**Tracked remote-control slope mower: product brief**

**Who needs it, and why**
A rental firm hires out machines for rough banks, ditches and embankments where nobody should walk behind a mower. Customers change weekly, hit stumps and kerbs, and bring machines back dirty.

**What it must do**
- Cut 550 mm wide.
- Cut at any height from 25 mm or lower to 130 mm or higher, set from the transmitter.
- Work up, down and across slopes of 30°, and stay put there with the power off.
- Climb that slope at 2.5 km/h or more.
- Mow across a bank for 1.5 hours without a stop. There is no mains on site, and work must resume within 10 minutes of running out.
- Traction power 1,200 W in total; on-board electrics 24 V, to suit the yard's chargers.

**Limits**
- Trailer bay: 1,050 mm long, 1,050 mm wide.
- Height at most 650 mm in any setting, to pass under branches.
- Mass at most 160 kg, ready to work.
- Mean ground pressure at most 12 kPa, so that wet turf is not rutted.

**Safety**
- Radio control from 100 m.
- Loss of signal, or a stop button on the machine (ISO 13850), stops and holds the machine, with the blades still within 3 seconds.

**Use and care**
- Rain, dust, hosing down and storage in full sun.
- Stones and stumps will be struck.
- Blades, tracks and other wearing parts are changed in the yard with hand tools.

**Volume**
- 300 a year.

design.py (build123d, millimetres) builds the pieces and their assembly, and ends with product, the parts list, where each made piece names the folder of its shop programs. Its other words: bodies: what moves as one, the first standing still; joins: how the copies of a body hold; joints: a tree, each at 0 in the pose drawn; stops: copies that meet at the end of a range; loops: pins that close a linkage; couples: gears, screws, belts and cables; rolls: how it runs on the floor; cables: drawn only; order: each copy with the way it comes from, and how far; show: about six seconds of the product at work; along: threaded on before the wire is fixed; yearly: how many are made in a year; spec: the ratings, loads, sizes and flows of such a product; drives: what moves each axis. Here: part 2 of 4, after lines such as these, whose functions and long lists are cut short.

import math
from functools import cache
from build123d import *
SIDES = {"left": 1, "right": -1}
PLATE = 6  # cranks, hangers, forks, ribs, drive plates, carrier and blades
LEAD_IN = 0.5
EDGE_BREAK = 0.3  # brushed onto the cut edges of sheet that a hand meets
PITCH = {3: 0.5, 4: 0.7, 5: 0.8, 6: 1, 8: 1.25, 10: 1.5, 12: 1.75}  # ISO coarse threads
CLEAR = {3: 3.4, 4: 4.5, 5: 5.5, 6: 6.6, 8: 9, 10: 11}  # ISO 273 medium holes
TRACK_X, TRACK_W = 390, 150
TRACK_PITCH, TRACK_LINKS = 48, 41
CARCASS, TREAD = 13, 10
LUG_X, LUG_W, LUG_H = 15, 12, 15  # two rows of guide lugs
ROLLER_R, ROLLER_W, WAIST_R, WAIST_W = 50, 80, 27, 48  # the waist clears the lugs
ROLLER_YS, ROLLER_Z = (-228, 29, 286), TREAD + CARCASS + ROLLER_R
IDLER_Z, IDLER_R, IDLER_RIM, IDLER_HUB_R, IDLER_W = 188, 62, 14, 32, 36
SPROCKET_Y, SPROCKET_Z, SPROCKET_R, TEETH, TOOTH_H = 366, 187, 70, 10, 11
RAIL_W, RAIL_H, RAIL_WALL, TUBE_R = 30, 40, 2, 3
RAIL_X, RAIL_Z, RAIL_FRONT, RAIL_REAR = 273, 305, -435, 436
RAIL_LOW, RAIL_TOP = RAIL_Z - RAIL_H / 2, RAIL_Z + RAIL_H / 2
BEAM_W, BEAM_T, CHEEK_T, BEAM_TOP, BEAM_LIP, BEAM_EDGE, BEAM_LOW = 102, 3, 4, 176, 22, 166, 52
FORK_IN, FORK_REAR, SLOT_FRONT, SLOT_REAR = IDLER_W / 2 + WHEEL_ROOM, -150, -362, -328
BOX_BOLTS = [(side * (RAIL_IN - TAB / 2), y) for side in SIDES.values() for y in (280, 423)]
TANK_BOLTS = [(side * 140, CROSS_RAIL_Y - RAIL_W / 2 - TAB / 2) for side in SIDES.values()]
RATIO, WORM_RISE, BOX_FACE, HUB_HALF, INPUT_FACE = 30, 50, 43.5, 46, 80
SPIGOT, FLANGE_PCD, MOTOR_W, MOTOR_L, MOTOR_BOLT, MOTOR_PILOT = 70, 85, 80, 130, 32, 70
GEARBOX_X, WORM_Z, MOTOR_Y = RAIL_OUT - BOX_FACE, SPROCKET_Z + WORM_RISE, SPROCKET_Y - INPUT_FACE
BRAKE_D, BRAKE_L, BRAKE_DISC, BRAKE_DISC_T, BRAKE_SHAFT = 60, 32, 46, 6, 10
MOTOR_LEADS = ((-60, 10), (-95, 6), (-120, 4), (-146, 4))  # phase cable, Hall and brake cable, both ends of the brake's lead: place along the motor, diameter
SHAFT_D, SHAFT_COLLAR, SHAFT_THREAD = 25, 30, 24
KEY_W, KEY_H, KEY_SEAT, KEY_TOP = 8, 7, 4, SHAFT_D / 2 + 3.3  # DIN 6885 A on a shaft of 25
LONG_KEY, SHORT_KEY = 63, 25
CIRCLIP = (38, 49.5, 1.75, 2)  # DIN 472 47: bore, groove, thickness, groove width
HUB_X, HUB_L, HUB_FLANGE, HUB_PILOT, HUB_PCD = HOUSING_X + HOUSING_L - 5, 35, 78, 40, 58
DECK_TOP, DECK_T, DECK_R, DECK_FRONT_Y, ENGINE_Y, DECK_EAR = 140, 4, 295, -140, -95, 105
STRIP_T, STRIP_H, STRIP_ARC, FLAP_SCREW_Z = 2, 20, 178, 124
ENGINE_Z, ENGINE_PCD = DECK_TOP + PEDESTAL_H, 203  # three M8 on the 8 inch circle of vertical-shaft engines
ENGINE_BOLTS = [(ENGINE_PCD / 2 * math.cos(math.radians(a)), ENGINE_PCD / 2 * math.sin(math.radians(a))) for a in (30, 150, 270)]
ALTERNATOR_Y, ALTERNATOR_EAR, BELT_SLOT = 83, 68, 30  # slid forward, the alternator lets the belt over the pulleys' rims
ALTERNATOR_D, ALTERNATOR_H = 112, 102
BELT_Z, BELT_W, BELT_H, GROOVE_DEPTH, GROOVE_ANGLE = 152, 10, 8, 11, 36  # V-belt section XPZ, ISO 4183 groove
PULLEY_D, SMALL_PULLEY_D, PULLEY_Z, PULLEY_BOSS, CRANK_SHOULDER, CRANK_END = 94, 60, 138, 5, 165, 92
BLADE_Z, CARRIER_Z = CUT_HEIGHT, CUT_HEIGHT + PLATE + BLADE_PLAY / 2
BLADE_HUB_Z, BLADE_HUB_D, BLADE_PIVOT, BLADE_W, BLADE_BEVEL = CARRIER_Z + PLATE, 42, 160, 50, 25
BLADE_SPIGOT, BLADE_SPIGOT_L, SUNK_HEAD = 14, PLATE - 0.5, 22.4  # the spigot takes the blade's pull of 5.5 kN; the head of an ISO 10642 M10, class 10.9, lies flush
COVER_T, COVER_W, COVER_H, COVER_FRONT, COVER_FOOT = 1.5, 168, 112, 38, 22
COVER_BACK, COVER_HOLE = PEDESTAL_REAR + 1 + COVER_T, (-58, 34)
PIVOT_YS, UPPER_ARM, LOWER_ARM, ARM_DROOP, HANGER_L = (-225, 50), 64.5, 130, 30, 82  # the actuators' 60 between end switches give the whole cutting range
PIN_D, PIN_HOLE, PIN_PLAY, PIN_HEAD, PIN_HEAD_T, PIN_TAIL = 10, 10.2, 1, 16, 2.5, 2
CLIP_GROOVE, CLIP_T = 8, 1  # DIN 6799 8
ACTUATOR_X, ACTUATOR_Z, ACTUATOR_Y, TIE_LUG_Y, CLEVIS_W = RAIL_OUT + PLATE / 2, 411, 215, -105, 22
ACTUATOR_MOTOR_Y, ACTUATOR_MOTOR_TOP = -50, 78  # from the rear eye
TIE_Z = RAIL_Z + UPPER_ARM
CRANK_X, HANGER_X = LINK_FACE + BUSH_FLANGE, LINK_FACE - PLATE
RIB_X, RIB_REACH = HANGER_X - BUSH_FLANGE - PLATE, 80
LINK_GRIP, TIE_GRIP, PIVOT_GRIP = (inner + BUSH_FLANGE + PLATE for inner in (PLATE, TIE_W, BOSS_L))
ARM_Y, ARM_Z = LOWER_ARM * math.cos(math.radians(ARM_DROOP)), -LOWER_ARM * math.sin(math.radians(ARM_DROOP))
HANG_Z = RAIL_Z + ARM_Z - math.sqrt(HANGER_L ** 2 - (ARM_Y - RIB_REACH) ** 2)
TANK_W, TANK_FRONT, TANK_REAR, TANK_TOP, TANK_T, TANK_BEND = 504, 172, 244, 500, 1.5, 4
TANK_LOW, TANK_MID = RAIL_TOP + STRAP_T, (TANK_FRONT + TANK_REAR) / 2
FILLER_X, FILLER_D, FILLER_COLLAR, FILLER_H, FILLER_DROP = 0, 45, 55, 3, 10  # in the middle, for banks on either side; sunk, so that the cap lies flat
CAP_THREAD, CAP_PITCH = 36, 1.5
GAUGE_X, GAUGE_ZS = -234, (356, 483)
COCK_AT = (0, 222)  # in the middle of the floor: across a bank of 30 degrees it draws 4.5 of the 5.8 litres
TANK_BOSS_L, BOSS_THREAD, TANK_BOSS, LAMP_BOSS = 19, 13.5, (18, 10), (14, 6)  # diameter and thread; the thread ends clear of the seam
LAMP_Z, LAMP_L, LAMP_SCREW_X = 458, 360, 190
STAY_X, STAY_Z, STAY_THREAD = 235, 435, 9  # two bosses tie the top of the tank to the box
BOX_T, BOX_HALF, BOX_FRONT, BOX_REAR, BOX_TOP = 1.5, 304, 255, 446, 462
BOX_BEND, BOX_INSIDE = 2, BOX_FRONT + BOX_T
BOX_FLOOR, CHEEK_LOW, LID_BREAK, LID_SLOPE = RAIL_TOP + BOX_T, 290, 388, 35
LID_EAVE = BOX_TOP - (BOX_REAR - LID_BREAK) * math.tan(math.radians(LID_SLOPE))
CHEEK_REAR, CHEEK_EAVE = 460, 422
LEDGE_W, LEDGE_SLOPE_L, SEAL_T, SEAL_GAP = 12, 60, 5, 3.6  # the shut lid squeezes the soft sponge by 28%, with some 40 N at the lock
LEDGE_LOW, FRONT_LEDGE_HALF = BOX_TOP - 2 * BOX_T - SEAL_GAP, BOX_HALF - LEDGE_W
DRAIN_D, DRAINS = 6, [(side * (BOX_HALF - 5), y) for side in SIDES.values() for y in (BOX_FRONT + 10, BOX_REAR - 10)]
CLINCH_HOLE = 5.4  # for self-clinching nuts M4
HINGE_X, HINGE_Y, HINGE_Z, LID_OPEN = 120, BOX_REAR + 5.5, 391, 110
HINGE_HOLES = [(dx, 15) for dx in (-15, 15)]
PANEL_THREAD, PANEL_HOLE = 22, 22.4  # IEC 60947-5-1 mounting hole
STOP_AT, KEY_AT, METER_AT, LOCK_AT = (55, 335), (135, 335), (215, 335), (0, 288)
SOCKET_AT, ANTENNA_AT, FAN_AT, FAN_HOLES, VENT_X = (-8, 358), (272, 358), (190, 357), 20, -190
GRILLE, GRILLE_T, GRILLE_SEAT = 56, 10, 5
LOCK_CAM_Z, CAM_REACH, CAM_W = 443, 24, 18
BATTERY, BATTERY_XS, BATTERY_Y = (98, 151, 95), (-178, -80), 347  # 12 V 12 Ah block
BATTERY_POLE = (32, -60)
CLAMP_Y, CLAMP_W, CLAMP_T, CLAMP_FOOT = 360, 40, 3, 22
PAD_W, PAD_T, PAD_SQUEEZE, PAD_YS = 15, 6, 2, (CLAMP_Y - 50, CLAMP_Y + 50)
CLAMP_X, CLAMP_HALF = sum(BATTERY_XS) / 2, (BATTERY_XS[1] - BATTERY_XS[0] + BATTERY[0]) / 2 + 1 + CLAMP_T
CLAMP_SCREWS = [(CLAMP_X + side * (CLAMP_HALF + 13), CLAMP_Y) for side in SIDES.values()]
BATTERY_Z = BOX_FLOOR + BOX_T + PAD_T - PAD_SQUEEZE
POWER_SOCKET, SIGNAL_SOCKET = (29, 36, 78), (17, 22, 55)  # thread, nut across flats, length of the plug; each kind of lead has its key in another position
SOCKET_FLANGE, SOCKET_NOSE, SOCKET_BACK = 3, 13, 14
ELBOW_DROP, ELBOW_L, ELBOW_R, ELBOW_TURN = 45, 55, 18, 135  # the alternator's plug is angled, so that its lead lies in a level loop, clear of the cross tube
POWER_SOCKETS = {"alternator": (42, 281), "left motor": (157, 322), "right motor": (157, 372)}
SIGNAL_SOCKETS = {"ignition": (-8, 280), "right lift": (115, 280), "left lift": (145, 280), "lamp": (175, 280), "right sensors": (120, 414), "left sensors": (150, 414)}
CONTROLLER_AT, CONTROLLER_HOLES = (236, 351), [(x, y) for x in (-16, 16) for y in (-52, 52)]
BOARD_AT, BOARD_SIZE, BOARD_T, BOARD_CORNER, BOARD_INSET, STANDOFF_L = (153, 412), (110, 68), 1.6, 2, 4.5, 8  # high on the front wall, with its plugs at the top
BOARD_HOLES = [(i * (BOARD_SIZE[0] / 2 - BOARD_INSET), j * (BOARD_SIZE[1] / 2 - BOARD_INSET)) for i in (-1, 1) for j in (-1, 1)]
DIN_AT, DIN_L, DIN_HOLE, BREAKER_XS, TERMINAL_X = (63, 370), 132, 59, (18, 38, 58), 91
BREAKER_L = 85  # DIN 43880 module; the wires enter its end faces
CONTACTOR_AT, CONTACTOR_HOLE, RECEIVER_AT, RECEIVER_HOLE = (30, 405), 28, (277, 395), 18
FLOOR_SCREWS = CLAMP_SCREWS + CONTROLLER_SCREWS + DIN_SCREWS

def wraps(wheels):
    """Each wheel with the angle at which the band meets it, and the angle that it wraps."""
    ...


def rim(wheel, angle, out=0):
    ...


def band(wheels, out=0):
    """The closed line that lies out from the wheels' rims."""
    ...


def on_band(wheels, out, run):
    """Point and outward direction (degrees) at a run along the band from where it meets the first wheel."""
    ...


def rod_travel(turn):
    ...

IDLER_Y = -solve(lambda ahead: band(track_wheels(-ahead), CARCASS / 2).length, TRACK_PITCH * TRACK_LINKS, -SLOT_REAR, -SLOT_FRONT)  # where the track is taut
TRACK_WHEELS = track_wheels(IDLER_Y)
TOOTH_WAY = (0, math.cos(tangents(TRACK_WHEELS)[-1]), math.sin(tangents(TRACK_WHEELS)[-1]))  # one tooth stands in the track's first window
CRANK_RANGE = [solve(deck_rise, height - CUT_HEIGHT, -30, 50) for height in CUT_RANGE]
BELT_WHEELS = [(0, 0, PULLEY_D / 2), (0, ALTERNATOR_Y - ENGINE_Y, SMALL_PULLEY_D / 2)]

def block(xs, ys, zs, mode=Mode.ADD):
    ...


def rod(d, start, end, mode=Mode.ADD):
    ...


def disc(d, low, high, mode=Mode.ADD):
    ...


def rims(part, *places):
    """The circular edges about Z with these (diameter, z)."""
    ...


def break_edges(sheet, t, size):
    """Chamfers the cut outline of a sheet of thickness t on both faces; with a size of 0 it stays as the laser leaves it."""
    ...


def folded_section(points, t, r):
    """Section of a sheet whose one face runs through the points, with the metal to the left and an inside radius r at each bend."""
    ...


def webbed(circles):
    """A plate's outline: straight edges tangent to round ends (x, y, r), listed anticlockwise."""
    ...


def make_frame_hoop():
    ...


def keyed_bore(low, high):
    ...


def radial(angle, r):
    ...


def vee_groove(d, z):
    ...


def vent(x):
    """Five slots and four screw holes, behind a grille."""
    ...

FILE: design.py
@cache
def make_box_tub(edge=EDGE_BREAK):
    with BuildPart() as tub:
        channel = folded_section([(BOX_FRONT, BOX_TOP - BOX_T), (BOX_FRONT, RAIL_TOP), (BOX_REAR, RAIL_TOP), (BOX_REAR, HINGE_Z - 1)], BOX_T, BOX_BEND)
        extrude(Plane.YZ * channel, BOX_HALF, both=True)
        break_edges(tub, BOX_T, edge)
        floor_holes = [(8, BOX_BOLTS), (CLINCH_HOLE, FLOOR_SCREWS), (DRAIN_D, DRAINS), (POWER_SOCKET[0] + 0.4, POWER_SOCKETS.values()), (SIGNAL_SOCKET[0] + 0.4, SIGNAL_SOCKETS.values())]
        with BuildSketch(Plane.XY.offset(RAIL_TOP)):
            for d, places in floor_holes:
                with Locations(*places):
                    Circle(d / 2)
        extrude(amount=BOX_T, mode=Mode.SUBTRACT)
        with BuildSketch(Plane.XZ.offset(-BOX_FRONT)):
            with Locations(*[(at[0] + way * dx, at[1]) for at, dx in ((CONTACTOR_AT, CONTACTOR_HOLE), (RECEIVER_AT, RECEIVER_HOLE)) for way in (1, -1)]):
                Circle(CLEAR[4] / 2)
            with Locations(*[(side * STAY_X, STAY_Z) for side in SIDES.values()]):
                Circle(8 / 2)
            with Locations(*[(BOARD_AT[0] + x, BOARD_AT[1] + z) for x, z in BOARD_HOLES]):
                Circle(4.2 / 2)
        extrude(amount=-BOX_T, mode=Mode.SUBTRACT)
        with BuildSketch(Plane.XZ.offset(-BOX_REAR)):
            with Locations(*[(side * HINGE_X + dx, HINGE_Z - dz) for side in SIDES.values() for dx, dz in HINGE_HOLES]):
                Circle(CLINCH_HOLE / 2)
            with Locations(SOCKET_AT, ANTENNA_AT):
                Circle(PANEL_HOLE / 2)
            vent(FAN_AT[0])
            vent(VENT_X)
        extrude(amount=BOX_T, mode=Mode.SUBTRACT)
    return tub.part


@cache
def make_box_cheek():
    """Stands proud of lid and hinges, which lie between the two cheeks."""
    with BuildPart() as cheek:
        with BuildSketch() as outline:
            Polygon((BOX_FRONT - 1, CHEEK_LOW), (CHEEK_REAR, CHEEK_LOW), (CHEEK_REAR, CHEEK_EAVE), (LID_BREAK + 4, BOX_TOP + 2), (BOX_FRONT - 1, BOX_TOP + 2), align=None)
            fillet(outline.vertices(), 4)
        extrude(amount=BOX_T)
    return cheek.part


@cache
def make_box_lid(edge=EDGE_BREAK):
    lip = BOX_FRONT - 8
    with BuildPart() as lid:
        roof = folded_section([(BOX_REAR, HINGE_Z + 1), (BOX_REAR, LID_EAVE), (LID_BREAK, BOX_TOP), (lip, BOX_TOP), (lip, BOX_TOP - 16)], BOX_T, BOX_BEND)
        extrude(Plane.YZ * roof, BOX_HALF - 1, both=True)
        break_edges(lid, BOX_T, edge)
        with BuildSketch(Plane.XY.offset(BOX_TOP)):
            with Locations(STOP_AT, KEY_AT, METER_AT, LOCK_AT):
                Circle(PANEL_HOLE / 2)
        extrude(amount=-BOX_T, mode=Mode.SUBTRACT)
        with BuildSketch(Plane.XZ.offset(-BOX_REAR)):
            with Locations(*[(side * HINGE_X + dx, HINGE_Z + dz) for side in SIDES.values() for dx, dz in HINGE_HOLES]):
                Circle(CLINCH_HOLE / 2)
        extrude(amount=BOX_T, mode=Mode.SUBTRACT)
    return lid.part


def under_lid(depth, t, r):
    """A strip that follows the lid's roof at a depth below its outer face."""
    corner = Vector(LID_BREAK - depth * math.tan(math.radians(LID_SLOPE / 2)), BOX_TOP - depth)
    with BuildPart() as strip:
        section = folded_section([corner + Vector(radial(-LID_SLOPE, LEDGE_SLOPE_L)), corner, (BOX_INSIDE, corner.Y)], t, r)
        extrude(Plane.YZ * section, LEDGE_W / 2, both=True)
    return strip.part


@cache
def make_lid_ledge():
    return under_lid(BOX_T + SEAL_GAP, BOX_T, BOX_BEND)


def front_strip(t):
    with BuildPart() as strip:
        block((-FRONT_LEDGE_HALF, FRONT_LEDGE_HALF), (0, LEDGE_W), (0, t))
    return strip.part


@cache
def make_front_ledge():
    """Carries the front seal; the lock's cam hooks under it."""
    return front_strip(BOX_T)


@cache
def make_battery_clamp():
    t, top, foot = CLAMP_T, BATTERY_Z + BATTERY[2] + CLAMP_T - BOX_FLOOR, CLAMP_HALF + CLAMP_FOOT
    with BuildPart() as clamp:
        hat = folded_section([(foot, t), (CLAMP_HALF, t), (CLAMP_HALF, top), (-CLAMP_HALF, top), (-CLAMP_HALF, t), (-foot, t)], t, t)
        extrude(Plane.XZ * hat, CLAMP_W / 2, both=True)
        with Locations(*[(x - CLAMP_X, 0) for x, _ in CLAMP_SCREWS]):
            Cylinder(CLEAR[4] / 2, 4 * t, mode=Mode.SUBTRACT)
    return clamp.part


@cache
def make_battery_tray():
    half = BATTERY[1] / 2 + 0.7 + BOX_T
    with BuildPart() as tray:
        extrude(Plane.YZ * folded_section([(-half, 22), (-half, 0), (half, 0), (half, 22)], BOX_T, BOX_BEND), BATTERY[0] - 4, both=True)
    return tray.part


@cache
def make_relay_board():
    with BuildPart() as board:
        with BuildSketch():
            RectangleRounded(*BOARD_SIZE, BOARD_CORNER)
            with Locations(*BOARD_HOLES):
                Circle(3.2 / 2, mode=Mode.SUBTRACT)
        extrude(amount=BOARD_T)
    return board.part


# Bought: tracks and drives

@cache
def make_track():
    """Rubber over steel cross links; the sprocket's teeth stand in the windows between the links."""
    def stations(shift):
        for k in range(TRACK_LINKS):
            (y, z), angle = on_band(TRACK_WHEELS, CARCASS / 2, (k + shift) * TRACK_PITCH)
            out = Vector(0, math.cos(math.radians(angle)), math.sin(math.radians(angle)))
            yield Plane((0, y, z), x_dir=(1, 0, 0), z_dir=out)

    def cleat(x, w, length, z, height):
        return Solid.make_wedge(w, abs(height), length, 1.5, 3, w - 1.5, length - 3, Plane((x - w / 2, math.copysign(length / 2, height), z), x_dir=(1, 0, 0), z_dir=(0, -height, 0)))

    rise = CARCASS / 2 + TREAD - 3
    treads = [(0.5, cleat(way * 55, 40, 24, 3, rise)) for way in (1, -1)] + [(0, cleat(way * 23, 28, 22, 3, rise)) for way in (1, -1)] + [(0.5, cleat(0, 22, 20, 3, rise))]
    lugs = [(0.5, cleat(way * LUG_X, LUG_W, 20, -3, 3 - CARCASS / 2 - LUG_H)) for way in (1, -1)]
    with BuildPart() as track:
        with BuildSketch(Plane.YZ):
            add(Face(band(TRACK_WHEELS, CARCASS)))
            add(Face(band(TRACK_WHEELS)), mode=Mode.SUBTRACT)
        extrude(amount=TRACK_W / 2, both=True)
        add([plane * shape for shift, shape in treads + lugs for plane in stations(shift)])
        add([plane * Solid.make_box(14, 23, 24, Plane((-7, -11.5, -12))) for plane in stations(0)], mode=Mode.SUBTRACT)
        block((-TRACK_W, TRACK_W), (SLOT_FRONT, SPROCKET_Y), (-TREAD, 0), Mode.SUBTRACT)
    return track.part


@cache
def make_worm_box():
    """NMRV 050 case about its output axis X, with the worm above it and the motor flange toward -Y."""
    with BuildPart() as case:
        block((-36, 36), (-52, 52), (-52, 76))
        for x, t in ((-42.5, 9), (33.5, 9), *[(x - 1.5, 3) for x in (-24, -12, 0, 12, 24)]):  # feet and cooling fins
            with BuildSketch(Plane.YZ.offset(x)):
                with Locations((0, 12)):
                    RectangleRounded(120, 144, 8)
            extrude(amount=t)
        rod(100, (-BOX_FACE, 0, 0), (BOX_FACE, 0, 0))
        rod(SPIGOT, (-BOX_FACE - 2, 0, 0), (BOX_FACE + 2, 0, 0))
        rod(56, (0, -50, WORM_RISE), (0, 8 - INPUT_FACE, WORM_RISE))
        block((-MOTOR_W / 2, MOTOR_W / 2), (-INPUT_FACE, 10 - INPUT_FACE), (WORM_RISE - MOTOR_W / 2, WORM_RISE + MOTOR_W / 2))
        rod(88, (-20, 0, 0), (20, 0, 0), Mode.SUBTRACT)
        rod(40.1, (-HUB_HALF, 0, 0), (HUB_HALF, 0, 0), Mode.SUBTRACT)
        rod(30, (0, -30, WORM_RISE), (0, 30, WORM_RISE), Mode.SUBTRACT)
        rod(22.1, (0, -INPUT_FACE, WORM_RISE), (0, 46, WORM_RISE), Mode.SUBTRACT)
        rod(MOTOR_PILOT + 0.05, (0, -INPUT_FACE, WORM_RISE), (0, 4 - INPUT_FACE, WORM_RISE), Mode.SUBTRACT)
        for thread in WORM_BOX_THREADS:
            rod(thread["d"], thread["from"], thread["to"], Mode.SUBTRACT)
    return case.part


def female(d, start, end, pitch=None):
    return {"male": False, "d": d, "pitch": pitch or PITCH[d], "from": list(start), "to": list(end)}


def male(d, start, end, pitch=None):
    return {**female(d, start, end, pitch), "male": True}


FLANGE_BOLTS = [radial(45 + 90 * k, FLANGE_PCD / 2) for k in range(4)]
MOTOR_BOLTS = [(i * MOTOR_BOLT, j * MOTOR_BOLT) for i in (-1, 1) for j in (-1, 1)]
WORM_BOX_THREADS = [female(8, (way * BOX_FACE, y, z), (way * (BOX_FACE - 10), y, z)) for way in (1, -1) for y, z in FLANGE_BOLTS] + [
    female(6, (x, -INPUT_FACE, WORM_RISE + z), (x, 10 - INPUT_FACE, WORM_RISE + z)) for x, z in MOTOR_BOLTS]


@cache
def make_worm_wheel():
    with BuildPart() as wheel:
        disc(40, -HUB_HALF, HUB_HALF)
        disc(76, -12, 12)
        disc(60, -19.9, 19.9)
        keyed_bore(-HUB_HALF, HUB_HALF)
    return wheel.part


@cache
def make_worm():
    """Along +Z from the motor's face, bored and keyed for the motor's shaft."""
    with BuildPart() as worm:
        disc(22, 5, INPUT_FACE + 45.9)
        disc(23, INPUT_FACE - 29.9, INPUT_FACE + 29.9)
        disc(14.02, 5, 36, Mode.SUBTRACT)
        block((0, 9.3), (-2.5, 2.5), (5, 36), Mode.SUBTRACT)
    return worm.part


@cache
def make_drive_motor():
    """Flange at z = 0, body toward -Z, leads toward +X."""
    with BuildPart() as motor:
        with BuildSketch():
            RectangleRounded(MOTOR_W, MOTOR_W, 4)
        extrude(amount=-MOTOR_L)
        with BuildSketch(Plane.XY.offset(-10)):
            with Locations(*[(x * 1.1, y * 1.1) for x, y in MOTOR_BOLTS]):
                RectangleRounded(20, 20, 6)
            with PolarLocations(MOTOR_W / 2, 3, 90, 270):  # cooling grooves
                with GridLocations(0, 9, 1, 5):
                    Rectangle(6, 4)
        extrude(amount=-MOTOR_L, mode=Mode.SUBTRACT)
        disc(MOTOR_PILOT, 0, 3)
        for z, d in MOTOR_LEADS[:3]:
            rod(d + 8, (MOTOR_W / 2, 0, z), (MOTOR_W / 2 + 12, 0, z))
        disc(68, -112, -14, Mode.SUBTRACT)
        disc(15.05, -124, 3, Mode.SUBTRACT)
        disc(BRAKE_SHAFT + 1, -MOTOR_L, -124, Mode.SUBTRACT)
        with Locations(*MOTOR_BOLTS):
            Hole(CLEAR[6] / 2)
    return motor.part


@cache
def make_motor_stator():
    with BuildPart() as stator:
        disc(68, -98, -28)
        disc(62, -108, -18)  # winding heads
        disc(41, -108, -18, Mode.SUBTRACT)
    return stator.part


@cache
def make_motor_rotor():
    with BuildPart() as rotor:
        disc(15, -123.9, 3)
        disc(40, -98, -28)
        disc(22, -111.9, -14.1)
        disc(14, 3, 33)
        block((0, 9), (-2.5, 2.5), (8, 30))
        extrude(Plane.XY.offset(-123.9) * hexagon(BRAKE_SHAFT - 1), -MOTOR_L - BRAKE_DISC_T + 123.9)
    return rotor.part


@cache
def make_motor_brake():
    """On the motor's free end. Springs clamp the disc; the magnet frees it, and so does the knob, for towing. Drawn released."""
    end, (z, d) = -MOTOR_L - BRAKE_L, MOTOR_LEADS[3]
    with BuildPart() as brake:
        disc(BRAKE_D, end, -MOTOR_L)
        chamfer(rims(brake, (BRAKE_D, end)), 2)
        disc(18, end - 6, end)
        rod(d + 8, (0, 0, z), (MOTOR_W / 2 + 12, 0, z))
        disc(BRAKE_DISC + 2, -MOTOR_L - BRAKE_DISC_T - 0.4, -MOTOR_L, Mode.SUBTRACT)
    return brake.part


@cache
def make_brake_disc():
    with BuildPart() as lining:
        with BuildSketch(Plane.XY.offset(-MOTOR_L - 0.2)):
            Circle(BRAKE_DISC / 2)
            add(hexagon(BRAKE_SHAFT - 1), mode=Mode.SUBTRACT)
        extrude(amount=-BRAKE_DISC_T)
    return lining.part


@cache
def make_actuator_head():
    """Rear eye at the origin, on a pin along X; the worm stage and the upright motor stand ahead of it."""
    with BuildPart() as head:
        with BuildSketch(Plane.XY.offset(-18)):
            with Locations((0, -52)):
                RectangleRounded(48, 62, 8)
        extrude(amount=36)
        rod(54, (0, ACTUATOR_MOTOR_Y, 18), (0, ACTUATOR_MOTOR_Y, ACTUATOR_MOTOR_TOP))
        rod(58, (0, ACTUATOR_MOTOR_Y, 18), (0, ACTUATOR_MOTOR_Y, 23))  # the motor's flange
        with Locations(*[(x, -52 + y, 18) for x in (-18, 18) for y in (-25, 25)]):  # the gear case's screws
            Cylinder(3, 2, align=(Align.CENTER, Align.CENTER, Align.MIN))
        rod(40, (0, -83, 0), (0, -100, 0))
        clevis(0, -22)
        rod(9, (0, -60, -18), (0, -60, -22))  # cable outlet
    return head.part


@cache
def make_actuator_cap():
    """The motor's end shield, with its bearing boss and the heads of two tie screws."""
    with BuildPart() as cap:
        disc(55, 0, 7)
        fillet(rims(cap, (55, 7)), 3)
        disc(18, 7, 9)
        for x in (-18, 18):
            rod(7, (x, 0, 7), (x, 0, 9))
    return cap.part


def clevis(y, root):
    rod(24, (-CLEVIS_W / 2, y, 0), (CLEVIS_W / 2, y, 0))
    block((-CLEVIS_W / 2, CLEVIS_W / 2), sorted((y, root)), (-12, 12))
    block((-PLATE / 2 - 0.5, PLATE / 2 + 0.5), (y - 20, y + 20), (-13, 13), Mode.SUBTRACT)
    rod(PIN_D + 0.05, (-CLEVIS_W, y, 0), (CLEVIS_W, y, 0), Mode.SUBTRACT)


@cache
def make_actuator_tube():
    with BuildPart() as tube:
        rod(32, (0, -100, 0), (0, -225, 0))
        rod(35, (0, -213, 0), (0, -225, 0))  # wiper cap
        rod(22.1, (0, -100, 0), (0, -225, 0), Mode.SUBTRACT)
    return tube.part


@cache
def make_actuator_rod():
    eye = TIE_LUG_Y - ACTUATOR_Y
    with BuildPart() as ram:
        rod(22, (0, -100 + rod_travel(CRANK_RANGE[0]), 0), (0, eye + 26, 0))
        clevis(eye, eye + 28)
    return ram.part


# Bought: engine, about its crankshaft with the foot at z = 0 and the cylinder toward -Y; piston and valve gear are left out

COWL_LOW, COWL_TOP, SCREEN_R = 120, 247, 82
COWL_ROWS = [(-238, 72, 162), (-226, 81, 184), (-200, 87, 205), (-170, 90, 220), (-135, 93, 231), (-90, 98, 238), (-45, 107, 241), (0, 112, 242),
             (45, 107, 241), (85, 90, 238), (112, 68, 230), (130, 42, 214)]  # y, half width, height
CLEANER_ROWS = [(-228, 30, 186), (-220, 40, 202), (-200, 44, 211), (-160, 45, 215), (-110, 45, 216), (-65, 43, 214), (-42, 38, 207), (-32, 28, 192)]
CLEANER_X, CLEANER_LOW, CARB_AT, KILL_TAB = 152, 112, (140, -205), (-100, 0, 80)
ENGINE_THREADS = [female(8, (x, y, 0), (x, y, 20)) for x, y in ENGINE_BOLTS]
FLYWHEEL_R, FLYWHEEL_BRAKE_Y = 75, 40
STARTER_TURN, STARTER_RISE = 165, 30  # the rope leaves to the right and upward, over the actuator


def arches(rows, low, wall=0, x=0):
    """Sections of a hood that is flat below and full above."""
    faces = []
    for k, (y, half, top) in enumerate(rows):
        y += wall * ((k == 0) - (k == len(rows) - 1))
        turns = [math.pi * (0.5 - 0.5 * math.cos(math.pi * i / 14)) for i in range(15)]
        points = [(x + (half - wall) * math.copysign(abs(math.cos(t)) ** 0.45, math.cos(t)), y, low + (top - wall - low) * round(math.sin(t), 9) ** 0.45) for t in turns]
        faces.append(Face(Wire([Edge.make_spline(points, parameters=list(range(15))), Edge.make_line(points[-1], points[0])])))
    return faces


@cache
def make_engine_block():
    with BuildPart() as engine:
        disc(190, 0, 24)
        disc(176, 24, COWL_LOW)
        disc(55, -5, 0)
        for x, y in ENGINE_BOLTS:
            rod(24, (x, y, 0), (x, y, 26))
        block((-40, 52), (-212, -60), (26, 104))
        for y in range(-196, -90, 9):  # cooling fins
            block((-58, 66), (y, y + 3), (14, COWL_LOW - 2))
        block((-90, 90), (-110, -104), (100, COWL_LOW))  # carries the cowl
        rod(28, (52, -185, 70), (CARB_AT[0], -185, 70))  # inlet pipe, carburettor, float bowl
        block((CARB_AT[0] - 18, CARB_AT[0] + 18), (CARB_AT[1] - 20, CARB_AT[1] + 36), (48, 86))
        rod(30, (*CARB_AT, 14), (*CARB_AT, 48))
        rod(10, (*CARB_AT, 6), (*CARB_AT, 14))
        rod(36, (*CARB_AT, 86), (*CARB_AT, CLEANER_LOW))
        rod(30, (CARB_AT[0] + 18, CARB_AT[1] + 20, 64), (CARB_AT[0] + 25, CARB_AT[1] + 20, 64))  # pulse pump: up a bank the carburettor stands above the tank
        rod(7, (CARB_AT[0] + 18, CARB_AT[1] + 20, 56), (CARB_AT[0] + 30, CARB_AT[1] + 20, 56))  # fuel nipple
        rod(26, (-40, -185, 70), (-104, -185, 70))  # exhaust pipe
        rod(14, (-8, -212, 94), (-8, -246, 104))  # spark plug
        rod(20, (70, 30, 60), (124, 62, 100))  # oil filler and dipstick
        with Locations((124, 62, 100)):
            Sphere(12)
        rod(20, (124, 62, 100), (124, 62, 214))
        rod(34, (124, 62, 214), (124, 62, 230))
        block((KILL_TAB[0], -80), (-8, 8), (KILL_TAB[2] - 6, KILL_TAB[2] + 6))  # magneto terminal
        disc(130, 16, 104, Mode.SUBTRACT)
        disc(30.05, -5, COWL_LOW, Mode.SUBTRACT)
        rod(70, (6, -60, 65), (6, -170, 65), Mode.SUBTRACT)
        for thread in ENGINE_THREADS:
            rod(8, thread["from"], thread["to"], Mode.SUBTRACT)
    return engine.part


@cache
def make_crankshaft():
    low, shoulder = CRANK_END - ENGINE_Z, CRANK_SHOULDER - ENGINE_Z
    with BuildPart() as crank:
        disc(SHAFT_D, low, shoulder)
        chamfer(rims(crank, (SHAFT_D, low)), 1)
        disc(30, shoulder, 44)
        disc(30, 84, 200)
        for z in (16.2, 76):  # webs and crank pin
            disc(100, z, z + 27.6)
        rod(30, (0, 29, 40), (0, 29, 80))
        disc(2 * FLYWHEEL_R, 128, 166)  # flywheel and fan
        with BuildSketch(Plane.XY.offset(166)):
            with PolarLocations(56, 14):
                Rectangle(32, 3, rotation=20)
        extrude(amount=28)
        disc(60, 166, 215)  # starter cup
        disc(10, low, low + 30, Mode.SUBTRACT)
        with BuildSketch(Plane.YZ.offset(SHAFT_D / 2 - KEY_SEAT)):
            with Locations((0, (low + shoulder) / 2)):
                SlotOverall(LONG_KEY, KEY_W, rotation=90)
        extrude(amount=KEY_H, mode=Mode.SUBTRACT)
    return crank.part


def cowl_spine():
    """Side view of the raised spine that runs from the fan down to the nose."""
    with BuildSketch(Plane.YZ) as side:
        with BuildLine():
            crest = Spline((-242, 160), (-229, 190), (-201, 213), (-170, 227), (-135, 237), (-90, 243), (-50, 245))
            Polyline(crest @ 1, (-50, 150), (-242, 150), crest @ 0)
        make_face()
    return side.sketch


@cache
def make_engine_cowl():
    way = Vector(*radial(STARTER_TURN, 1), math.tan(math.radians(STARTER_RISE)))
    guide, across = Vector(*radial(STARTER_TURN, 90), 212), Vector(radial(STARTER_TURN + 90, 34))
    with BuildPart() as cowl:
        loft(arches(COWL_ROWS, COWL_LOW))
        spine = extrude(cowl_spine(), 62, both=True, mode=Mode.PRIVATE)
        add(spine.solid().fillet(4, spine.edges().filter_by(GeomType.BSPLINE)))
        for x in (-50, 50):  # a rib along each shoulder of the spine
            extrude(Pos(x, -1, 3) * cowl_spine(), 3.5, both=True)
        block((-56, 56), (-244, -230), (150, 168))  # the nose stands upright under a sharp brow
        disc(200, 200, COWL_TOP)
        with BuildSketch(Plane.XY.offset(234)):  # a flat pad ahead of the ring
            with Locations((0, -120)):
                RectangleRounded(72, 26, 5)
        extrude(amount=8)
        loft(arches(COWL_ROWS, COWL_LOW - 1, 4), mode=Mode.SUBTRACT)
        disc(2 * SCREEN_R, 190, COWL_TOP, Mode.SUBTRACT)
        disc(200, COWL_TOP, COWL_TOP + 5, Mode.SUBTRACT)
        block((-95, 95), (-110, -104), (COWL_LOW, COWL_LOW + 4))
        for x in (-58, 58):  # the two bolts at the nose
            rod(11, (x, -236, 132), (x, -243, 132))
        rod(16, guide, guide + way * 40)  # recoil starter handle
        rod(18, guide + way * 40 - across, guide + way * 40 + across)
    return cowl.part


@cache
def make_flywheel_brake():
    """A spring presses the shoe on the flywheel's rim; the solenoid holds it off. Drawn released."""
    x, y = -100, FLYWHEEL_BRAKE_Y
    with BuildPart() as brake:
        rod(34, (x, y, 66), (x, y, 112))
        block((x, -70), (y - 10, y + 10), (72, 106))
        disc(176, 60, COWL_LOW, Mode.SUBTRACT)
        block((x + 6, x + 12), (y - 6, y + 6), (112, 156))
        block((x + 6, -50), (y - 14, y + 6), (136, 156))
        disc(2 * FLYWHEEL_R + 1, 130, 160, Mode.SUBTRACT)
    return brake.part


@cache
def make_fan_ring():
    with BuildPart() as ring:
        disc(200, COWL_TOP, COWL_TOP + 12)
        fillet(rims(ring, (200, COWL_TOP + 12)), 10)
        disc(2 * SCREEN_R + 6, COWL_TOP, COWL_TOP + 12, Mode.SUBTRACT)
    return ring.part


@cache
def make_fan_screen():
    with BuildPart() as screen:
        with BuildSketch(Plane.XY.offset(COWL_TOP)):
            for r in range(SCREEN_R + 3, 28, -11):
                Circle(r)
                Circle(r - 5, mode=Mode.SUBTRACT)
            Circle(22)
            with PolarLocations(51, 16):
                Rectangle(62, 3)
        extrude(amount=10)
    return screen.part


@cache
def make_air_cleaner():
    with BuildPart() as cleaner:
        loft(arches(CLEANER_ROWS, CLEANER_LOW + 32, x=CLEANER_X))
        with BuildSketch(Plane.XY.offset(CLEANER_LOW)):
            with Locations((CLEANER_X - 1, -131)):
                RectangleRounded(84, 192, 26)
        extrude(amount=34)
        with BuildSketch(Plane.XY.offset(CLEANER_LOW + 29)):  # the lip where the cover meets its base
            with Locations((CLEANER_X, -130)):
                RectangleRounded(94, 202, 30)
        extrude(amount=5)
        for y in (-180, -85):  # cover knobs, and the ridge between them
            rod(26, (CLEANER_X, y, 205), (CLEANER_X, y, 222))
        rod(14, (CLEANER_X, -180, 211), (CLEANER_X, -85, 211))
        block((CLEANER_X + 40, CLEANER_X + 50), (-130, -90), (CLEANER_LOW + 20, CLEANER_LOW + 60))  # latch
    return cleaner.part


@cache
def make_rocker_cover():
    with BuildPart() as cover:
        with BuildSketch(Plane.XZ.offset(212)):
            with Locations((12, 52)):
                RectangleRounded(136, 60, 10)
        extrude(amount=6)
        with BuildSketch(Plane.XZ.offset(218)):
            with Locations((12, 52)):
                RectangleRounded(112, 52, 12)
        extrude(amount=24)
        fillet(cover.edges().group_by(Axis.Y)[0], 6)
        for x, z in ((x, z) for x in (-49, 73) for z in (30, 74)):
            rod(9, (x, -218, z), (x, -223, z))
    return cover.part


@cache
def make_muffler():
    with BuildPart() as muffler:
        block((-192, -104), (-228, -92), (40, 156))
        fillet(muffler.edges(), 16)
        with BuildSketch(Plane.XY.offset(153)):  # louvres of the heat shield
            with Locations((-148, -160)):
                with GridLocations(0, 13, 1, 8):
                    SlotOverall(52, 6)
        extrude(amount=3, mode=Mode.SUBTRACT)
        with BuildSketch(Plane.XZ.offset(225)):
            with Locations((-148, 98)):
                with GridLocations(0, 13, 1, 6):
                    SlotOverall(52, 6)
        extrude(amount=3, mode=Mode.SUBTRACT)
        rod(22, (-192, -200, 70), (-204, -200, 70))
        rod(18, (-170, -200, 70), (-204, -200, 70), Mode.SUBTRACT)
    return muffler.part


ALTERNATOR_THREADS = [female(8, (side * ALTERNATOR_EAR, 0, 0), (side * ALTERNATOR_EAR, 0, 14)) for side in SIDES.values()]
ALTERNATOR_PLUG = (COVER_HOLE[0], 40, COVER_HOLE[1])


@cache
def make_alternator():
    with BuildPart() as case:
        with BuildSketch():
            add(webbed([(-ALTERNATOR_EAR, 0, 11), (0, 0, 40), (ALTERNATOR_EAR, 0, 11), (0, 0, 40)]))
        extrude(amount=14)
        disc(ALTERNATOR_D, 0, ALTERNATOR_H)
        chamfer(rims(case, (ALTERNATOR_D, ALTERNATOR_H)), 5)
        block((ALTERNATOR_PLUG[0] - 10, -36), (12, ALTERNATOR_PLUG[1]), (ALTERNATOR_PLUG[2] - 10, ALTERNATOR_PLUG[2] + 10))
        with BuildSketch(Plane.XY.offset(68)):
            with PolarLocations(ALTERNATOR_D / 2, 18):
                Rectangle(8, 6)
        extrude(amount=22, mode=Mode.SUBTRACT)
        disc(81, 16, 80, Mode.SUBTRACT)
        disc(15.05, 0, 94, Mode.SUBTRACT)
        for thread in ALTERNATOR_THREADS:
            rod(8, thread["from"], thread["to"], Mode.SUBTRACT)
    return case.part


@cache
def make_alternator_rotor():
    middle = BELT_Z - ENGINE_Z
    with BuildPart() as rotor:
        disc(15, middle, 93.9)
        disc(80, 16.1, 79.9)
        disc(SMALL_PULLEY_D, middle - 8, middle + 8)
        revolve(vee_groove(SMALL_PULLEY_D, middle), Axis.Z, mode=Mode.SUBTRACT)
    return rotor.part


@cache
def make_v_belt():
    narrow = BELT_W / 2 - BELT_H * math.tan(math.radians(GROOVE_ANGLE / 2))
    with BuildPart() as belt:
        for (wheel, start, turn), other in zip(wraps(BELT_WHEELS), BELT_WHEELS[::-1]):
            section = Face(Wire.make_polygon([(*rim(wheel, start, out), z) for out, z in ((0, -BELT_W / 2), (-BELT_H, -narrow), (-BELT_H, narrow), (0, BELT_W / 2))]))
            revolve(section, Axis((*wheel[:2], 0), (0, 0, 1)), math.degrees(turn))
            add(Solid.extrude(section, Vector(rim(other, start)) - Vector(rim(wheel, start))))
    return belt.part


# Bought: tank fittings and lamp, each standing on z = 0

@cache
def make_fuel_cap():
    with BuildPart() as cap:
        disc(46, 0, 3)
        fillet(rims(cap, (46, 3)), 2)
        disc(CAP_THREAD, -FILLER_H - FILLER_DROP, 0)
        with BuildSketch(Plane.XY.offset(3)):  # a bar to turn it by, between two hollows
            Circle(15)
            Rectangle(CAP_THREAD, 5, mode=Mode.SUBTRACT)
        extrude(amount=-12, mode=Mode.SUBTRACT)
    return cap.part


@cache
def make_fuel_cock():
    with BuildPart() as cock:
        disc(10, -10, 0)
        extrude(hexagon(14), 6)
        disc(13, 6, 22)
        rod(7, (0, 0, 14), (0, -18, 14))
        block((-2, 2), (-8, 8), (22, 30))
        disc(5, -10, 18, Mode.SUBTRACT)
        rod(4, (0, 0, 14), (0, -18, 14), Mode.SUBTRACT)
    return cock.part


@cache
def make_fuel_gauge():
    span = GAUGE_ZS[1] - GAUGE_ZS[0]
    with BuildPart() as gauge:
        with BuildSketch():
            with Locations((span / 2, 0)):
                SlotCenterToCenter(span, 24)
        extrude(amount=14)
        rod(12, (14, 0, 12), (span - 14, 0, 12))  # sight glass
        with Locations((0, 0), (span, 0)):
            Hole(10.4 / 2)
    return gauge.part


@cache
def make_lamp_housing():
    with BuildPart() as lamp:
        block((-LAMP_L / 2, LAMP_L / 2), (-13, 13), (0, 14))
        with BuildSketch():
            SlotCenterToCenter(2 * LAMP_SCREW_X, 18)
            with Locations((LAMP_SCREW_X, 0), (-LAMP_SCREW_X, 0)):
                Circle(CLEAR[6] / 2, mode=Mode.SUBTRACT)
        extrude(amount=3)
    return lamp.part


@cache
def make_lamp_lens():
    with BuildPart() as lens:
        with BuildSketch(Plane.XY.offset(14)):
            RectangleRounded(LAMP_L - 8, 18, 4)
        extrude(amount=4)
        fillet(lens.edges().group_by(Axis.Z)[-1], 2)
    return lens.part


# Bought: electrics and fittings of the box

@cache
def make_battery():
    w, length, h = BATTERY
    with BuildPart() as battery:
        with BuildSketch():
            RectangleRounded(w, length, 4)
        extrude(amount=h)
        fillet(battery.edges().group_by(Axis.Z)[-1], 2)
        for x in (-BATTERY_POLE[0], BATTERY_POLE[0]):
            rod(12, (x, BATTERY_POLE[1], h), (x, BATTERY_POLE[1], h + 12))
    return battery.part

@cache
def make_battery_pad():
    with BuildPart() as pad:
        with BuildSketch():
            Rectangle(2 * BATTERY[0] - 10, PAD_W)
        extrude(amount=PAD_T)
    return pad.part


@cache
def make_rain_strip():
    """Stuck inside the rear wall by its lower half, it laps the gap between wall and lid."""
    with BuildPart() as strip:
        block((-BOX_HALF, BOX_HALF), (-2, 0), (-9, 9))
    return strip.part


@cache
def make_lid_seal():
    return under_lid(BOX_T + SEAL_GAP - SEAL_T, SEAL_T, BOX_BEND + BOX_T)


@cache
def make_front_seal():
    return front_strip(SEAL_T)


@cache
def make_filter_grille():
    """Stands on the wall, with +Y up; its louvres slope down and out, and the mat behind them is left out."""
    with BuildPart() as grille:
        with BuildSketch():
            RectangleRounded(GRILLE, GRILLE, 4)
        extrude(amount=GRILLE_T)
        block((-16, 16), (-20, 24), (0, 3), Mode.SUBTRACT)
        with BuildSketch(Plane.YZ):
            with Locations(*[(y, 3) for y in range(-16, 21, 7)]):
                Polygon((0, 0), (5, 0), (8 - GRILLE_T, GRILLE_T - 3), (3 - GRILLE_T, GRILLE_T - 3), align=None)
        extrude(amount=15, both=True, mode=Mode.SUBTRACT)
        with Locations((0, 0, GRILLE_T)):
            with GridLocations(2 * FAN_HOLES, 2 * FAN_HOLES, 2, 2):
                CounterBoreHole(CLEAR[4] / 2, 4.2, GRILLE_T - GRILLE_SEAT)
    return grille.part


@cache
def make_controller():
    with BuildPart() as controller:
        with BuildSketch():
            RectangleRounded(106, 116, 4)
            with Locations(*CONTROLLER_HOLES):
                Circle(CLEAR[4] / 2, mode=Mode.SUBTRACT)
        extrude(amount=3)
        block((-53, 53), (-46, 46), (3, 34))
        for x in range(-48, 49, 8):  # heat sink between the two rows of terminals
            block((x - 1, x + 1), (-24, 24), (34, 46))
        for y in (-44, 28):
            block((-50, 50), (y, y + 16), (34, 46))
    return controller.part


@cache
def make_din_rail():
    """EN 60715 top-hat rail, 35 x 7.5."""
    with BuildPart() as rail:
        with BuildSketch(Plane.YZ):
            Polygon((-13.5, 0), (13.5, 0), (13.5, 6.5), (17.5, 6.5), (17.5, 7.5), (12.5, 7.5), (12.5, 1), (-12.5, 1), (-12.5, 7.5), (-17.5, 7.5), (-17.5, 6.5), (-13.5, 6.5), align=None)
        extrude(amount=DIN_L / 2, both=True)
        with Locations((DIN_HOLE, 0), (-DIN_HOLE, 0)):
            Hole(CLEAR[4] / 2)
    return rail.part


def rail_foot(half):
    """Sprung hooks that catch 0.6 under the lips of the rail."""
    for way in (1, -1):
        block((-half, half), sorted((way * 17.5, way * 18.7)), (4, 7.5))
        block((-half, half), sorted((way * 16.9, way * 17.5)), (5.5, 6.5))


@cache
def make_breaker():
    with BuildPart() as breaker:
        block((-9, 9), (-BREAKER_L / 2, BREAKER_L / 2), (7.5, 52))
        for y in (-33, 33):  # over the terminal screws
            rod(7, (0, y, 46), (0, y, 52), Mode.SUBTRACT)
        block((-9, 9), (-22, 22), (52, 70))
        block((-5, 5), (-4, 8), (70, 78))
        rail_foot(9)
    return breaker.part


@cache
def make_terminal_block():
    with BuildPart() as terminals:
        block((-23, 23), (-26, 26), (7.5, 44))
        block((-1, 1), (-26, 26), (44, 50))
        rail_foot(23)
    return terminals.part


def wall_threads(half):
    return [female(4, (way * half, 0, 0), (way * half, 0, 8)) for way in (1, -1)]


@cache
def make_contactor():
    with BuildPart() as contactor:
        block((-CONTACTOR_HOLE - 6, CONTACTOR_HOLE + 6), (-10, 10), (0, 8))
        block((-21, 21), (-20, 20), (0, 40))
        for x in (-12, 12):
            rod(8, (x, 8, 40), (x, 8, 48))
        for thread in wall_threads(CONTACTOR_HOLE):
            rod(4, thread["from"], thread["to"], Mode.SUBTRACT)
    return contactor.part


@cache
def make_receiver():
    with BuildPart() as receiver:
        with BuildSketch():
            RectangleRounded(48, 28, 3)
        extrude(amount=16)
        for thread in wall_threads(RECEIVER_HOLE):
            rod(4, thread["from"], thread["to"], Mode.SUBTRACT)
    return receiver.part


@cache
def make_fan():
    with BuildPart() as fan:
        with BuildSketch():
            RectangleRounded(50, 50, 4)
            Circle(23, mode=Mode.SUBTRACT)
            Circle(11)
            with PolarLocations(17, 7):
                Rectangle(14, 4, rotation=20)
            with GridLocations(2 * FAN_HOLES, 2 * FAN_HOLES, 2, 2):
                Circle(CLEAR[4] / 2, mode=Mode.SUBTRACT)
        extrude(amount=10)
    return fan.part


def panel_barrel(depth):
    """Bezel on z = 0 and a threaded barrel through the panel."""
    disc(29, 0, 3)
    disc(PANEL_THREAD, -12, 0)
    disc(PANEL_THREAD - 2, -depth, -12)


@cache
def make_stop_button():
    with BuildPart() as button:
        panel_barrel(42)
        disc(22, 3, 26)
        disc(30, 26, 40)
        fillet(rims(button, (30, 40)), 6)
    return button.part


@cache
def make_key_switch():
    with BuildPart() as switch:
        panel_barrel(38)
        disc(20, 3, 8)
        block((-1.5, 1.5), (-10, 10), (8, 22))
    return switch.part


@cache
def make_voltmeter():
    with BuildPart() as meter:
        panel_barrel(38)
        disc(28, 3, 8)
    return meter.part


@cache
def make_charging_socket():
    with BuildPart() as socket:
        panel_barrel(26)
        disc(26, 3, 8)  # dust cap
    return socket.part


@cache
def make_antenna():
    with BuildPart() as antenna:
        panel_barrel(16)
        disc(29, 3, 12)
        fillet(rims(antenna, (29, 12)), 5)
    return antenna.part


@cache
def make_lock_barrel():
    with BuildPart() as barrel:
        panel_barrel(BOX_TOP - LOCK_CAM_Z - 3.1)
        disc(12.1, -30, 3, Mode.SUBTRACT)
        disc(16.1, 0, 3, Mode.SUBTRACT)
    return barrel.part


@cache
def make_lock_cam():
    """Cranked up to the ledge; a ramp on either side of the tongue draws the lid down by 2."""
    low, top, half = LOCK_CAM_Z - BOX_TOP, LEDGE_LOW - BOX_TOP, CAM_W / 2
    with BuildPart() as cam:
        with BuildSketch(Plane.XY.offset(low)):
            Circle(half)
            Rectangle(CAM_W, 19, align=(Align.CENTER, Align.MAX))
            Rectangle(6.05, 6.05, mode=Mode.SUBTRACT)
        extrude(amount=3)
        block((-half, half), (-19, -16), (low, top - 3))
        with BuildSketch(Plane.XZ.offset(16)):
            Polygon((-half, top - 3), (half, top - 3), (half, top - 2), (2, top), (-2, top), (-half, top - 2), align=None)
        extrude(amount=CAM_REACH - 16)
    return cam.part


@cache
def make_lock_core():
    low = LOCK_CAM_Z - BOX_TOP
    with BuildPart() as core:
        block((-3, 3), (-3, 3), (low + 0.2, low + 3))
        disc(12, low + 3, 0)
        disc(16, 0, 3)
        block((-4, 4), (-1, 1), (1, 3), Mode.SUBTRACT)
        disc(4, low, low + 12, Mode.SUBTRACT)
    return core.part


def hinge_leaf(way, knuckles):
    """About the pin along X; the leaf lies against the wall at -Y and points up (1) or down (-1)."""
    wall = BOX_REAR - HINGE_Y
    block((-25, 25), (wall, wall + 2), sorted((way * 4.2, way * 22)))
    for low, high in knuckles:
        rod(8, (low, 0, 0), (high, 0, 0))
        block((low, high), (wall, -2), sorted((way * 1, way * 5)))
    for dx, dz in HINGE_HOLES:
        rod(CLEAR[4], (dx, wall, way * dz), (dx, wall + 2, way * dz), Mode.SUBTRACT)


@cache
def make_hinge_base():
    with BuildPart() as leaf:
        hinge_leaf(-1, [(-10, 10)])
        rod(4, (-25, 0, 0), (25, 0, 0))
    return leaf.part


@cache
def make_hinge_wing():
    """Its two noses come down on the fixed leaf when the lid is open."""
    with BuildPart() as leaf:
        hinge_leaf(1, [(-25, -10.1), (10.1, 25)])
        for xs in ((-25, -21), (21, 25)):
            nose = Solid.make_box(xs[1] - xs[0], 3, 7.5, Plane((xs[0], BOX_REAR - HINGE_Y + 2, -7.5)))
            add(nose.rotate(Axis.X, LID_OPEN))
        rod(4.02, (-25, 0, 0), (25, 0, 0), Mode.SUBTRACT)
    return leaf.part


# Bought: standard parts

def hexagon(flats):
    with BuildSketch() as section:
        RegularPolygon(flats / 2, 6, major_radius=False)
    return section.sketch


def hex_body(flats, height):
    extrude(hexagon(flats), height)
    corner = flats / 2 / math.cos(math.pi / 6) + 0.01
    edge = 0.8 * (corner - flats / 2)
    with BuildSketch(Plane.XZ) as crown:
        Polygon((0, 0), (flats / 2 - 0.01, 0), (corner, edge), (corner, height - edge), (flats / 2 - 0.01, height), (0, height), align=None)
    revolve(crown.sketch, Axis.Z, mode=Mode.INTERSECT)


HEX = {6: (10, 4), 8: (13, 5.3), 10: (16, 6.4), 12: (18, 7.5)}  # across flats, head height


@cache
def make_hex_bolt(d, length):
    with BuildPart() as bolt:
        hex_body(*HEX[d])
        disc(d, -length, 0)
        chamfer(rims(bolt, (d, -length)), 0.6)
    return bolt.part


@cache
def make_cap_screw(d, length):
    head, key = {6: (10, 5), 8: (13, 6)}[d]
    with BuildPart() as screw:
        disc(head, 0, d)
        disc(d, -length, 0)
        chamfer(rims(screw, (d, -length), (head, d)), 0.6)
        extrude(Plane.XY.offset(d) * hexagon(key), -0.55 * d, mode=Mode.SUBTRACT)
    return screw.part


@cache
def make_button_screw(d, length):
    head, height, key = {3: (5.7, 1.65, 2), 4: (7.6, 2.2, 2.5), 5: (9.5, 2.75, 3), 6: (10.5, 3.3, 4)}[d]
    with BuildPart() as screw:
        with BuildSketch(Plane.XZ):
            with BuildLine():
                Polyline((0.22 * head, height), (0, height), (0, -length), (0.4 * d, -length), (d / 2, 0.1 * d - length), (d / 2, 0), (head / 2, 0), (head / 2, 0.15 * height))
                RadiusArc((head / 2, 0.15 * height), (0.22 * head, height), -0.6 * head)
            make_face()
        revolve(axis=Axis.Z)
        extrude(Plane.XY.offset(height) * hexagon(key), -0.6 * height, mode=Mode.SUBTRACT)
    return screw.part


@cache
def make_sunk_screw(d, length):
    with BuildPart() as screw:
        disc(d, -length, 0)
        chamfer(rims(screw, (d, -length)), 1)
        add(Solid.make_cone(SUNK_HEAD / 2, d / 2, (SUNK_HEAD - d) / 2, Plane((0, 0, 0), z_dir=(0, 0, -1))))
        extrude(hexagon(6), -4.4, mode=Mode.SUBTRACT)
    return screw.part


@cache
def make_nut(d, flats, height, collar=0):
    with BuildPart() as nut:
        hex_body(flats, height)
        if collar:
            add(Solid.make_cone(0.47 * flats, 0.4 * flats, collar, Plane.XY.offset(height)))
        disc(d, 0, height + collar, Mode.SUBTRACT)
    return nut.part


@cache
def make_clinch_nut():
    with BuildPart() as nut:
        disc(7.9, 0, 2)
        disc(CLINCH_HOLE + 0.02, -0.9, 0)
        disc(4, -0.9, 2, Mode.SUBTRACT)
    return nut.part


@cache
def make_dome_nut():
    with BuildPart() as nut:
        hex_body(18, 9.6)
        disc(17.1, 9.6, 24)
        fillet(rims(nut, (17.1, 24)), 8.5)
        disc(12, 0, 14.4, Mode.SUBTRACT)
    return nut.part


@cache
def make_ring(bore, outside, width):
    with BuildPart() as ring:
        disc(outside, 0, width)
        disc(bore, 0, width, Mode.SUBTRACT)
    return ring.part


@cache
def make_inner_ring(bore, outside, width, land):
    with BuildPart() as ring:
        disc(land, 0, width)
        disc(bore, 0, width, Mode.SUBTRACT)
        chamfer(rims(ring, (bore, 0), (bore, width)), 0.6)
        with Locations((0, 0, width / 2)):
            Torus(land / 2 + width / 5 - 0.8, width / 5 + 0.03, mode=Mode.SUBTRACT)  # raceway
    return ring.part


@cache
def make_outer_ring(bore, outside, width, land):
    with BuildPart() as ring:
        disc(outside, 0, width)
        chamfer(rims(ring, (outside, 0), (outside, width)), 0.6)
        disc(land + 0.1, 0, width, Mode.SUBTRACT)
        with Locations((0, 0, width / 2)):
            Torus(land / 2 + width / 5 - 0.8, width / 5)
    return ring.part


@cache
def make_plain_bush(bore, outside, length, flange, flange_t):
    """Flange under z = 0."""
    with BuildPart() as bush:
        disc(flange, -flange_t, 0)
        disc(outside, 0, length)
        chamfer(rims(bush, (outside, length)), 0.3)
        disc(bore, -flange_t, length, Mode.SUBTRACT)
    return bush.part


@cache
def make_e_clip():
    with BuildPart() as clip:
        disc(16, 0, CLIP_T)
        disc(CLIP_GROOVE, 0, CLIP_T, Mode.SUBTRACT)
        block((0, 9), (-3.5, 3.5), (0, CLIP_T), Mode.SUBTRACT)
    return clip.part


@cache
def make_circlip():
    bore, groove, t, _ = CIRCLIP
    with BuildPart() as clip:
        disc(groove, 0, t)
        disc(bore + 3, 0, t, Mode.SUBTRACT)
        for y in (-7, 7):
            rod(6, (20.5, y, 0), (20.5, y, t))
            rod(2.5, (20.5, y, 0), (20.5, y, t), Mode.SUBTRACT)
        block((0, groove), (-4.5, 4.5), (0, t), Mode.SUBTRACT)
    return clip.part


@cache
def make_key(length):
    """On the floor of its seat, in a shaft along Z."""
    with BuildPart() as key:
        with BuildSketch(Plane.YZ.offset(SHAFT_D / 2 - KEY_SEAT)):
            SlotOverall(length, KEY_W, rotation=90)
        extrude(amount=KEY_H)
    return key.part


@cache
def make_panel_socket(d, flats, length):
    """Flange on z = 0, the nose toward the plug, and a threaded barrel through the panel."""
    with BuildPart() as socket:
        disc(flats + 2, 0, SOCKET_FLANGE)
        disc(d, -9, SOCKET_NOSE)
        disc(d - 3, -SOCKET_BACK, -9)
        chamfer(rims(socket, (d, SOCKET_NOSE)), LEAD_IN)
        disc(d - 5, SOCKET_FLANGE, SOCKET_NOSE, Mode.SUBTRACT)
        block((-1, 1), (d / 2 - 4, d / 2 - 2), (SOCKET_FLANGE, SOCKET_NOSE))  # key
    return socket.part


@cache
def make_cable_plug(d, flats, length):
    """In its socket's coordinates: coupling ring, body and cord grip as one."""
    end = SOCKET_FLANGE + length
    with BuildPart() as plug:
        disc(flats + 2, SOCKET_FLANGE, SOCKET_NOSE + 8)
        disc(d + 2, SOCKET_NOSE + 8, end - 16)
        disc(d - 2, end - 16, end)
        chamfer(rims(plug, (d - 2, end)), 3)
        disc(d, SOCKET_FLANGE, SOCKET_NOSE + 1, Mode.SUBTRACT)
        disc(d - 9, SOCKET_FLANGE + 1, SOCKET_NOSE + 1)
    return plug.part


@cache
def make_angled_plug(d, flats):
    """In its socket's coordinates, with the cord grip toward +X: coupling ring, elbow and cord grip as one."""
    root, grip = SOCKET_NOSE + 8, ELBOW_L - 16
    with BuildPart() as plug:
        disc(flats + 2, SOCKET_FLANGE, root)
        with BuildLine() as path:
            FilletPolyline((0, 0, root), (0, 0, ELBOW_DROP), (grip, 0, ELBOW_DROP), radius=ELBOW_R)
        with BuildSketch(Plane.XY.offset(root)):
            Circle(d / 2 + 1)
        sweep(path=path.line)
        rod(d - 2, (grip, 0, ELBOW_DROP), (ELBOW_L, 0, ELBOW_DROP))
        chamfer(plug.edges().sort_by(Axis.X)[-1], 3)
        disc(d, SOCKET_FLANGE, SOCKET_NOSE + 1, Mode.SUBTRACT)
        disc(d - 9, SOCKET_FLANGE + 1, SOCKET_NOSE + 1)
    return plug.part


@cache
def make_grommet():
    with BuildPart() as grommet:
        disc(20, -COVER_T, 0)
        disc(24, 0, 2)
        disc(23, -COVER_T - 2, -COVER_T)
        disc(12, -COVER_T - 2, 2, Mode.SUBTRACT)
    return grommet.part


@cache
def make_tube_plug(w, h, wall):
    with BuildPart() as plug:
        with BuildSketch():
            RectangleRounded(w, h, TUBE_R)
        extrude(amount=3)
        with BuildSketch():
            RectangleRounded(w - 2 * wall + 0.04, h - 2 * wall + 0.04, TUBE_R - wall + 0.02)
        extrude(amount=-7)
    return plug.part


# Where the copies stand

UP, DOWN, AHEAD, BEHIND = (0, 0, 1), (0, 0, -1), (0, -1, 0), (0, 1, 0)
BOTH = tuple(SIDES.values())


def along(at, way, x=None):
    """Puts a piece's origin at a point, with its Z along way."""
    return Location(Plane(at, x_dir=x, z_dir=way))


def standing(side, x, t, y=0, z=0, turn=0):
    """A plate of thickness t stands fore and aft, from x outward on that side."""
    return along((x if side > 0 else -x - t, y, z), (1, 0, 0), (0, *radial(turn, 1)))


def outward(side, x, y, z, way=1, key=BEHIND):
    return along((side * x, y, z), (side * way, 0, 0), key)


def on_shaft(side, x, way=1):
    return outward(side, x, SPROCKET_Y, SPROCKET_Z, way, TOOTH_WAY)


def on_motor(side):
    return along((side * GEARBOX_X, MOTOR_Y, WORM_Z), BEHIND, (-side, 0, 0))


def wheel_ends(wheels, beyond):
    """Both ends of each wheel's axis, so far beyond its faces, pointing away from it."""
    return [along((x + way * (width / 2 + beyond), y, z), (way, 0, 0), BEHIND) for x, y, z, width in wheels for way in BOTH]


def wheel_bolts(way):
    """Under the head (1) or the nut (-1) of each wheel's through bolt; the heads are outboard."""
    return [along((x + math.copysign(BEAM_W / 2, x) * way, y, z), (math.copysign(1, x) * way, 0, 0), BEHIND) for x, y, z, _ in ROLLERS + IDLERS]


def pin_places(grip_of):
    """Each pin floats in the middle of its end play; its clip sits in the groove."""
    return [(place * Pos(0, 0, -PIN_PLAY / 2), place * Pos(0, 0, grip + PIN_PLAY / 2 + 0.05)) for place, grip in grip_of]


ROLLERS = [(side * TRACK_X, y, ROLLER_Z, ROLLER_W) for side in BOTH for y in ROLLER_YS]
IDLERS = [(side * TRACK_X, IDLER_Y, IDLER_Z, IDLER_W) for side in BOTH]
FORKS = [(side * TRACK_X + way * (FORK_IN + PLATE), way) for side in BOTH for way in BOTH]  # outer face of each fork plate
CRANKS = [(side, y) for side in BOTH for y in PIVOT_YS]
CRANK_EYES = [(0, 0), (0, UPPER_ARM), (ARM_Y, ARM_Z)]
HANGER_TURN = math.degrees(math.atan2(RAIL_Z + ARM_Z - HANG_Z, ARM_Y - RIB_REACH))
PIVOT_PINS = pin_places((outward(side, CRANK_X + PLATE, y, RAIL_Z, -1), PIVOT_GRIP) for side, y in CRANKS)
LINK_PINS = pin_places([(outward(side, HANGER_X, y + ARM_Y, RAIL_Z + ARM_Z), LINK_GRIP) for side, y in CRANKS]
                       + [(outward(side, RIB_X, y + RIB_REACH, HANG_Z, key=DOWN), LINK_GRIP) for side, y in CRANKS])
TIE_PINS = pin_places([(outward(side, CRANK_X + PLATE, y, TIE_Z, -1, DOWN), TIE_GRIP) for side, y in CRANKS]
                      + [(outward(side, ACTUATOR_X + CLEVIS_W / 2, y, ACTUATOR_Z, -1, DOWN), TIE_GRIP) for side in BOTH for y in (TIE_LUG_Y, ACTUATOR_Y)])
CLIPS = [clip for _, clip in PIVOT_PINS + LINK_PINS + TIE_PINS]
ENGINE, ALTERNATOR, DECK_FRONT = Pos(0, ENGINE_Y, ENGINE_Z), Pos(0, ALTERNATOR_Y, ENGINE_Z), Pos(0, DECK_FRONT_Y, FLAP_SCREW_Z)
BLADES = [Pos(0, ENGINE_Y + way * BLADE_PIVOT, 0) * Rot(Z=90 * way) for way in (-1, 1)]
HUB_BOLTS = [radial(45 + 90 * k, HUB_PCD / 2) for k in range(4)]
TANK_PORTS = [along((*COCK_AT, TANK_LOW), DOWN, AHEAD), *[along((GAUGE_X, TANK_FRONT, z), AHEAD) for z in GAUGE_ZS]]
BOSS_FACE = TANK_FRONT - TANK_BOSS_L
LAMP = along((0, BOSS_FACE, LAMP_Z), AHEAD, (1, 0, 0))
LID_FITTINGS = [STOP_AT, KEY_AT, METER_AT, LOCK_AT]
HINGES = [Pos(side * HINGE_X, HINGE_Y, HINGE_Z) for side in BOTH]
CONTACTOR, RECEIVER = (along((x, BOX_INSIDE, z), BEHIND, (1, 0, 0)) for x, z in (CONTACTOR_AT, RECEIVER_AT))
BOARD = along((BOARD_AT[0], BOX_FRONT + STANDOFF_L, BOARD_AT[1]), BEHIND, (1, 0, 0))
POWER_PORTS, SIGNAL_PORTS = ([along((*at, RAIL_TOP), DOWN, BEHIND) for at in sockets.values()] for sockets in (POWER_SOCKETS, SIGNAL_SOCKETS))
ANGLED_PLUG = along((*POWER_SOCKETS["alternator"], RAIL_TOP), DOWN, (*radial(ELBOW_TURN, 1), 0))
FAN = along((FAN_AT[0], BOX_REAR - BOX_T, FAN_AT[1]), AHEAD, (1, 0, 0))
GRILLES = [along((x, BOX_REAR, FAN_AT[1]), BEHIND, (-1, 0, 0)) for x in (FAN_AT[0], VENT_X)]
FAN_SCREWS, VENT_SCREWS = ([grille * Pos(i * FAN_HOLES, j * FAN_HOLES) for i in BOTH for j in BOTH] for grille in GRILLES)
HINGE_SCREWS = [(side * HINGE_X + dx, HINGE_Z + way * dz) for way in BOTH for side in BOTH for dx, dz in HINGE_HOLES]  # the lid's four first
MOUNTS = [Pos(x, y, TANK_LOW) for x, y in TANK_BOLTS] + [Pos(x, y, BOX_FLOOR) for x, y in BOX_BOLTS]
STAYS = [along((side * STAY_X, BOX_INSIDE, STAY_Z), BEHIND) for side in BOTH]
SHAFT_CAPS = [on_shaft(side, HUB_X + HUB_L) for side in BOTH]
BLADE_CAP = along((0, ENGINE_Y, CARRIER_Z - 0.5), DOWN)

if __name__ == "__main__":
    assembly = Compound(children=[
        Pos(0, 0, RAIL_Z) * make_frame_hoop(),  # Frame hoop
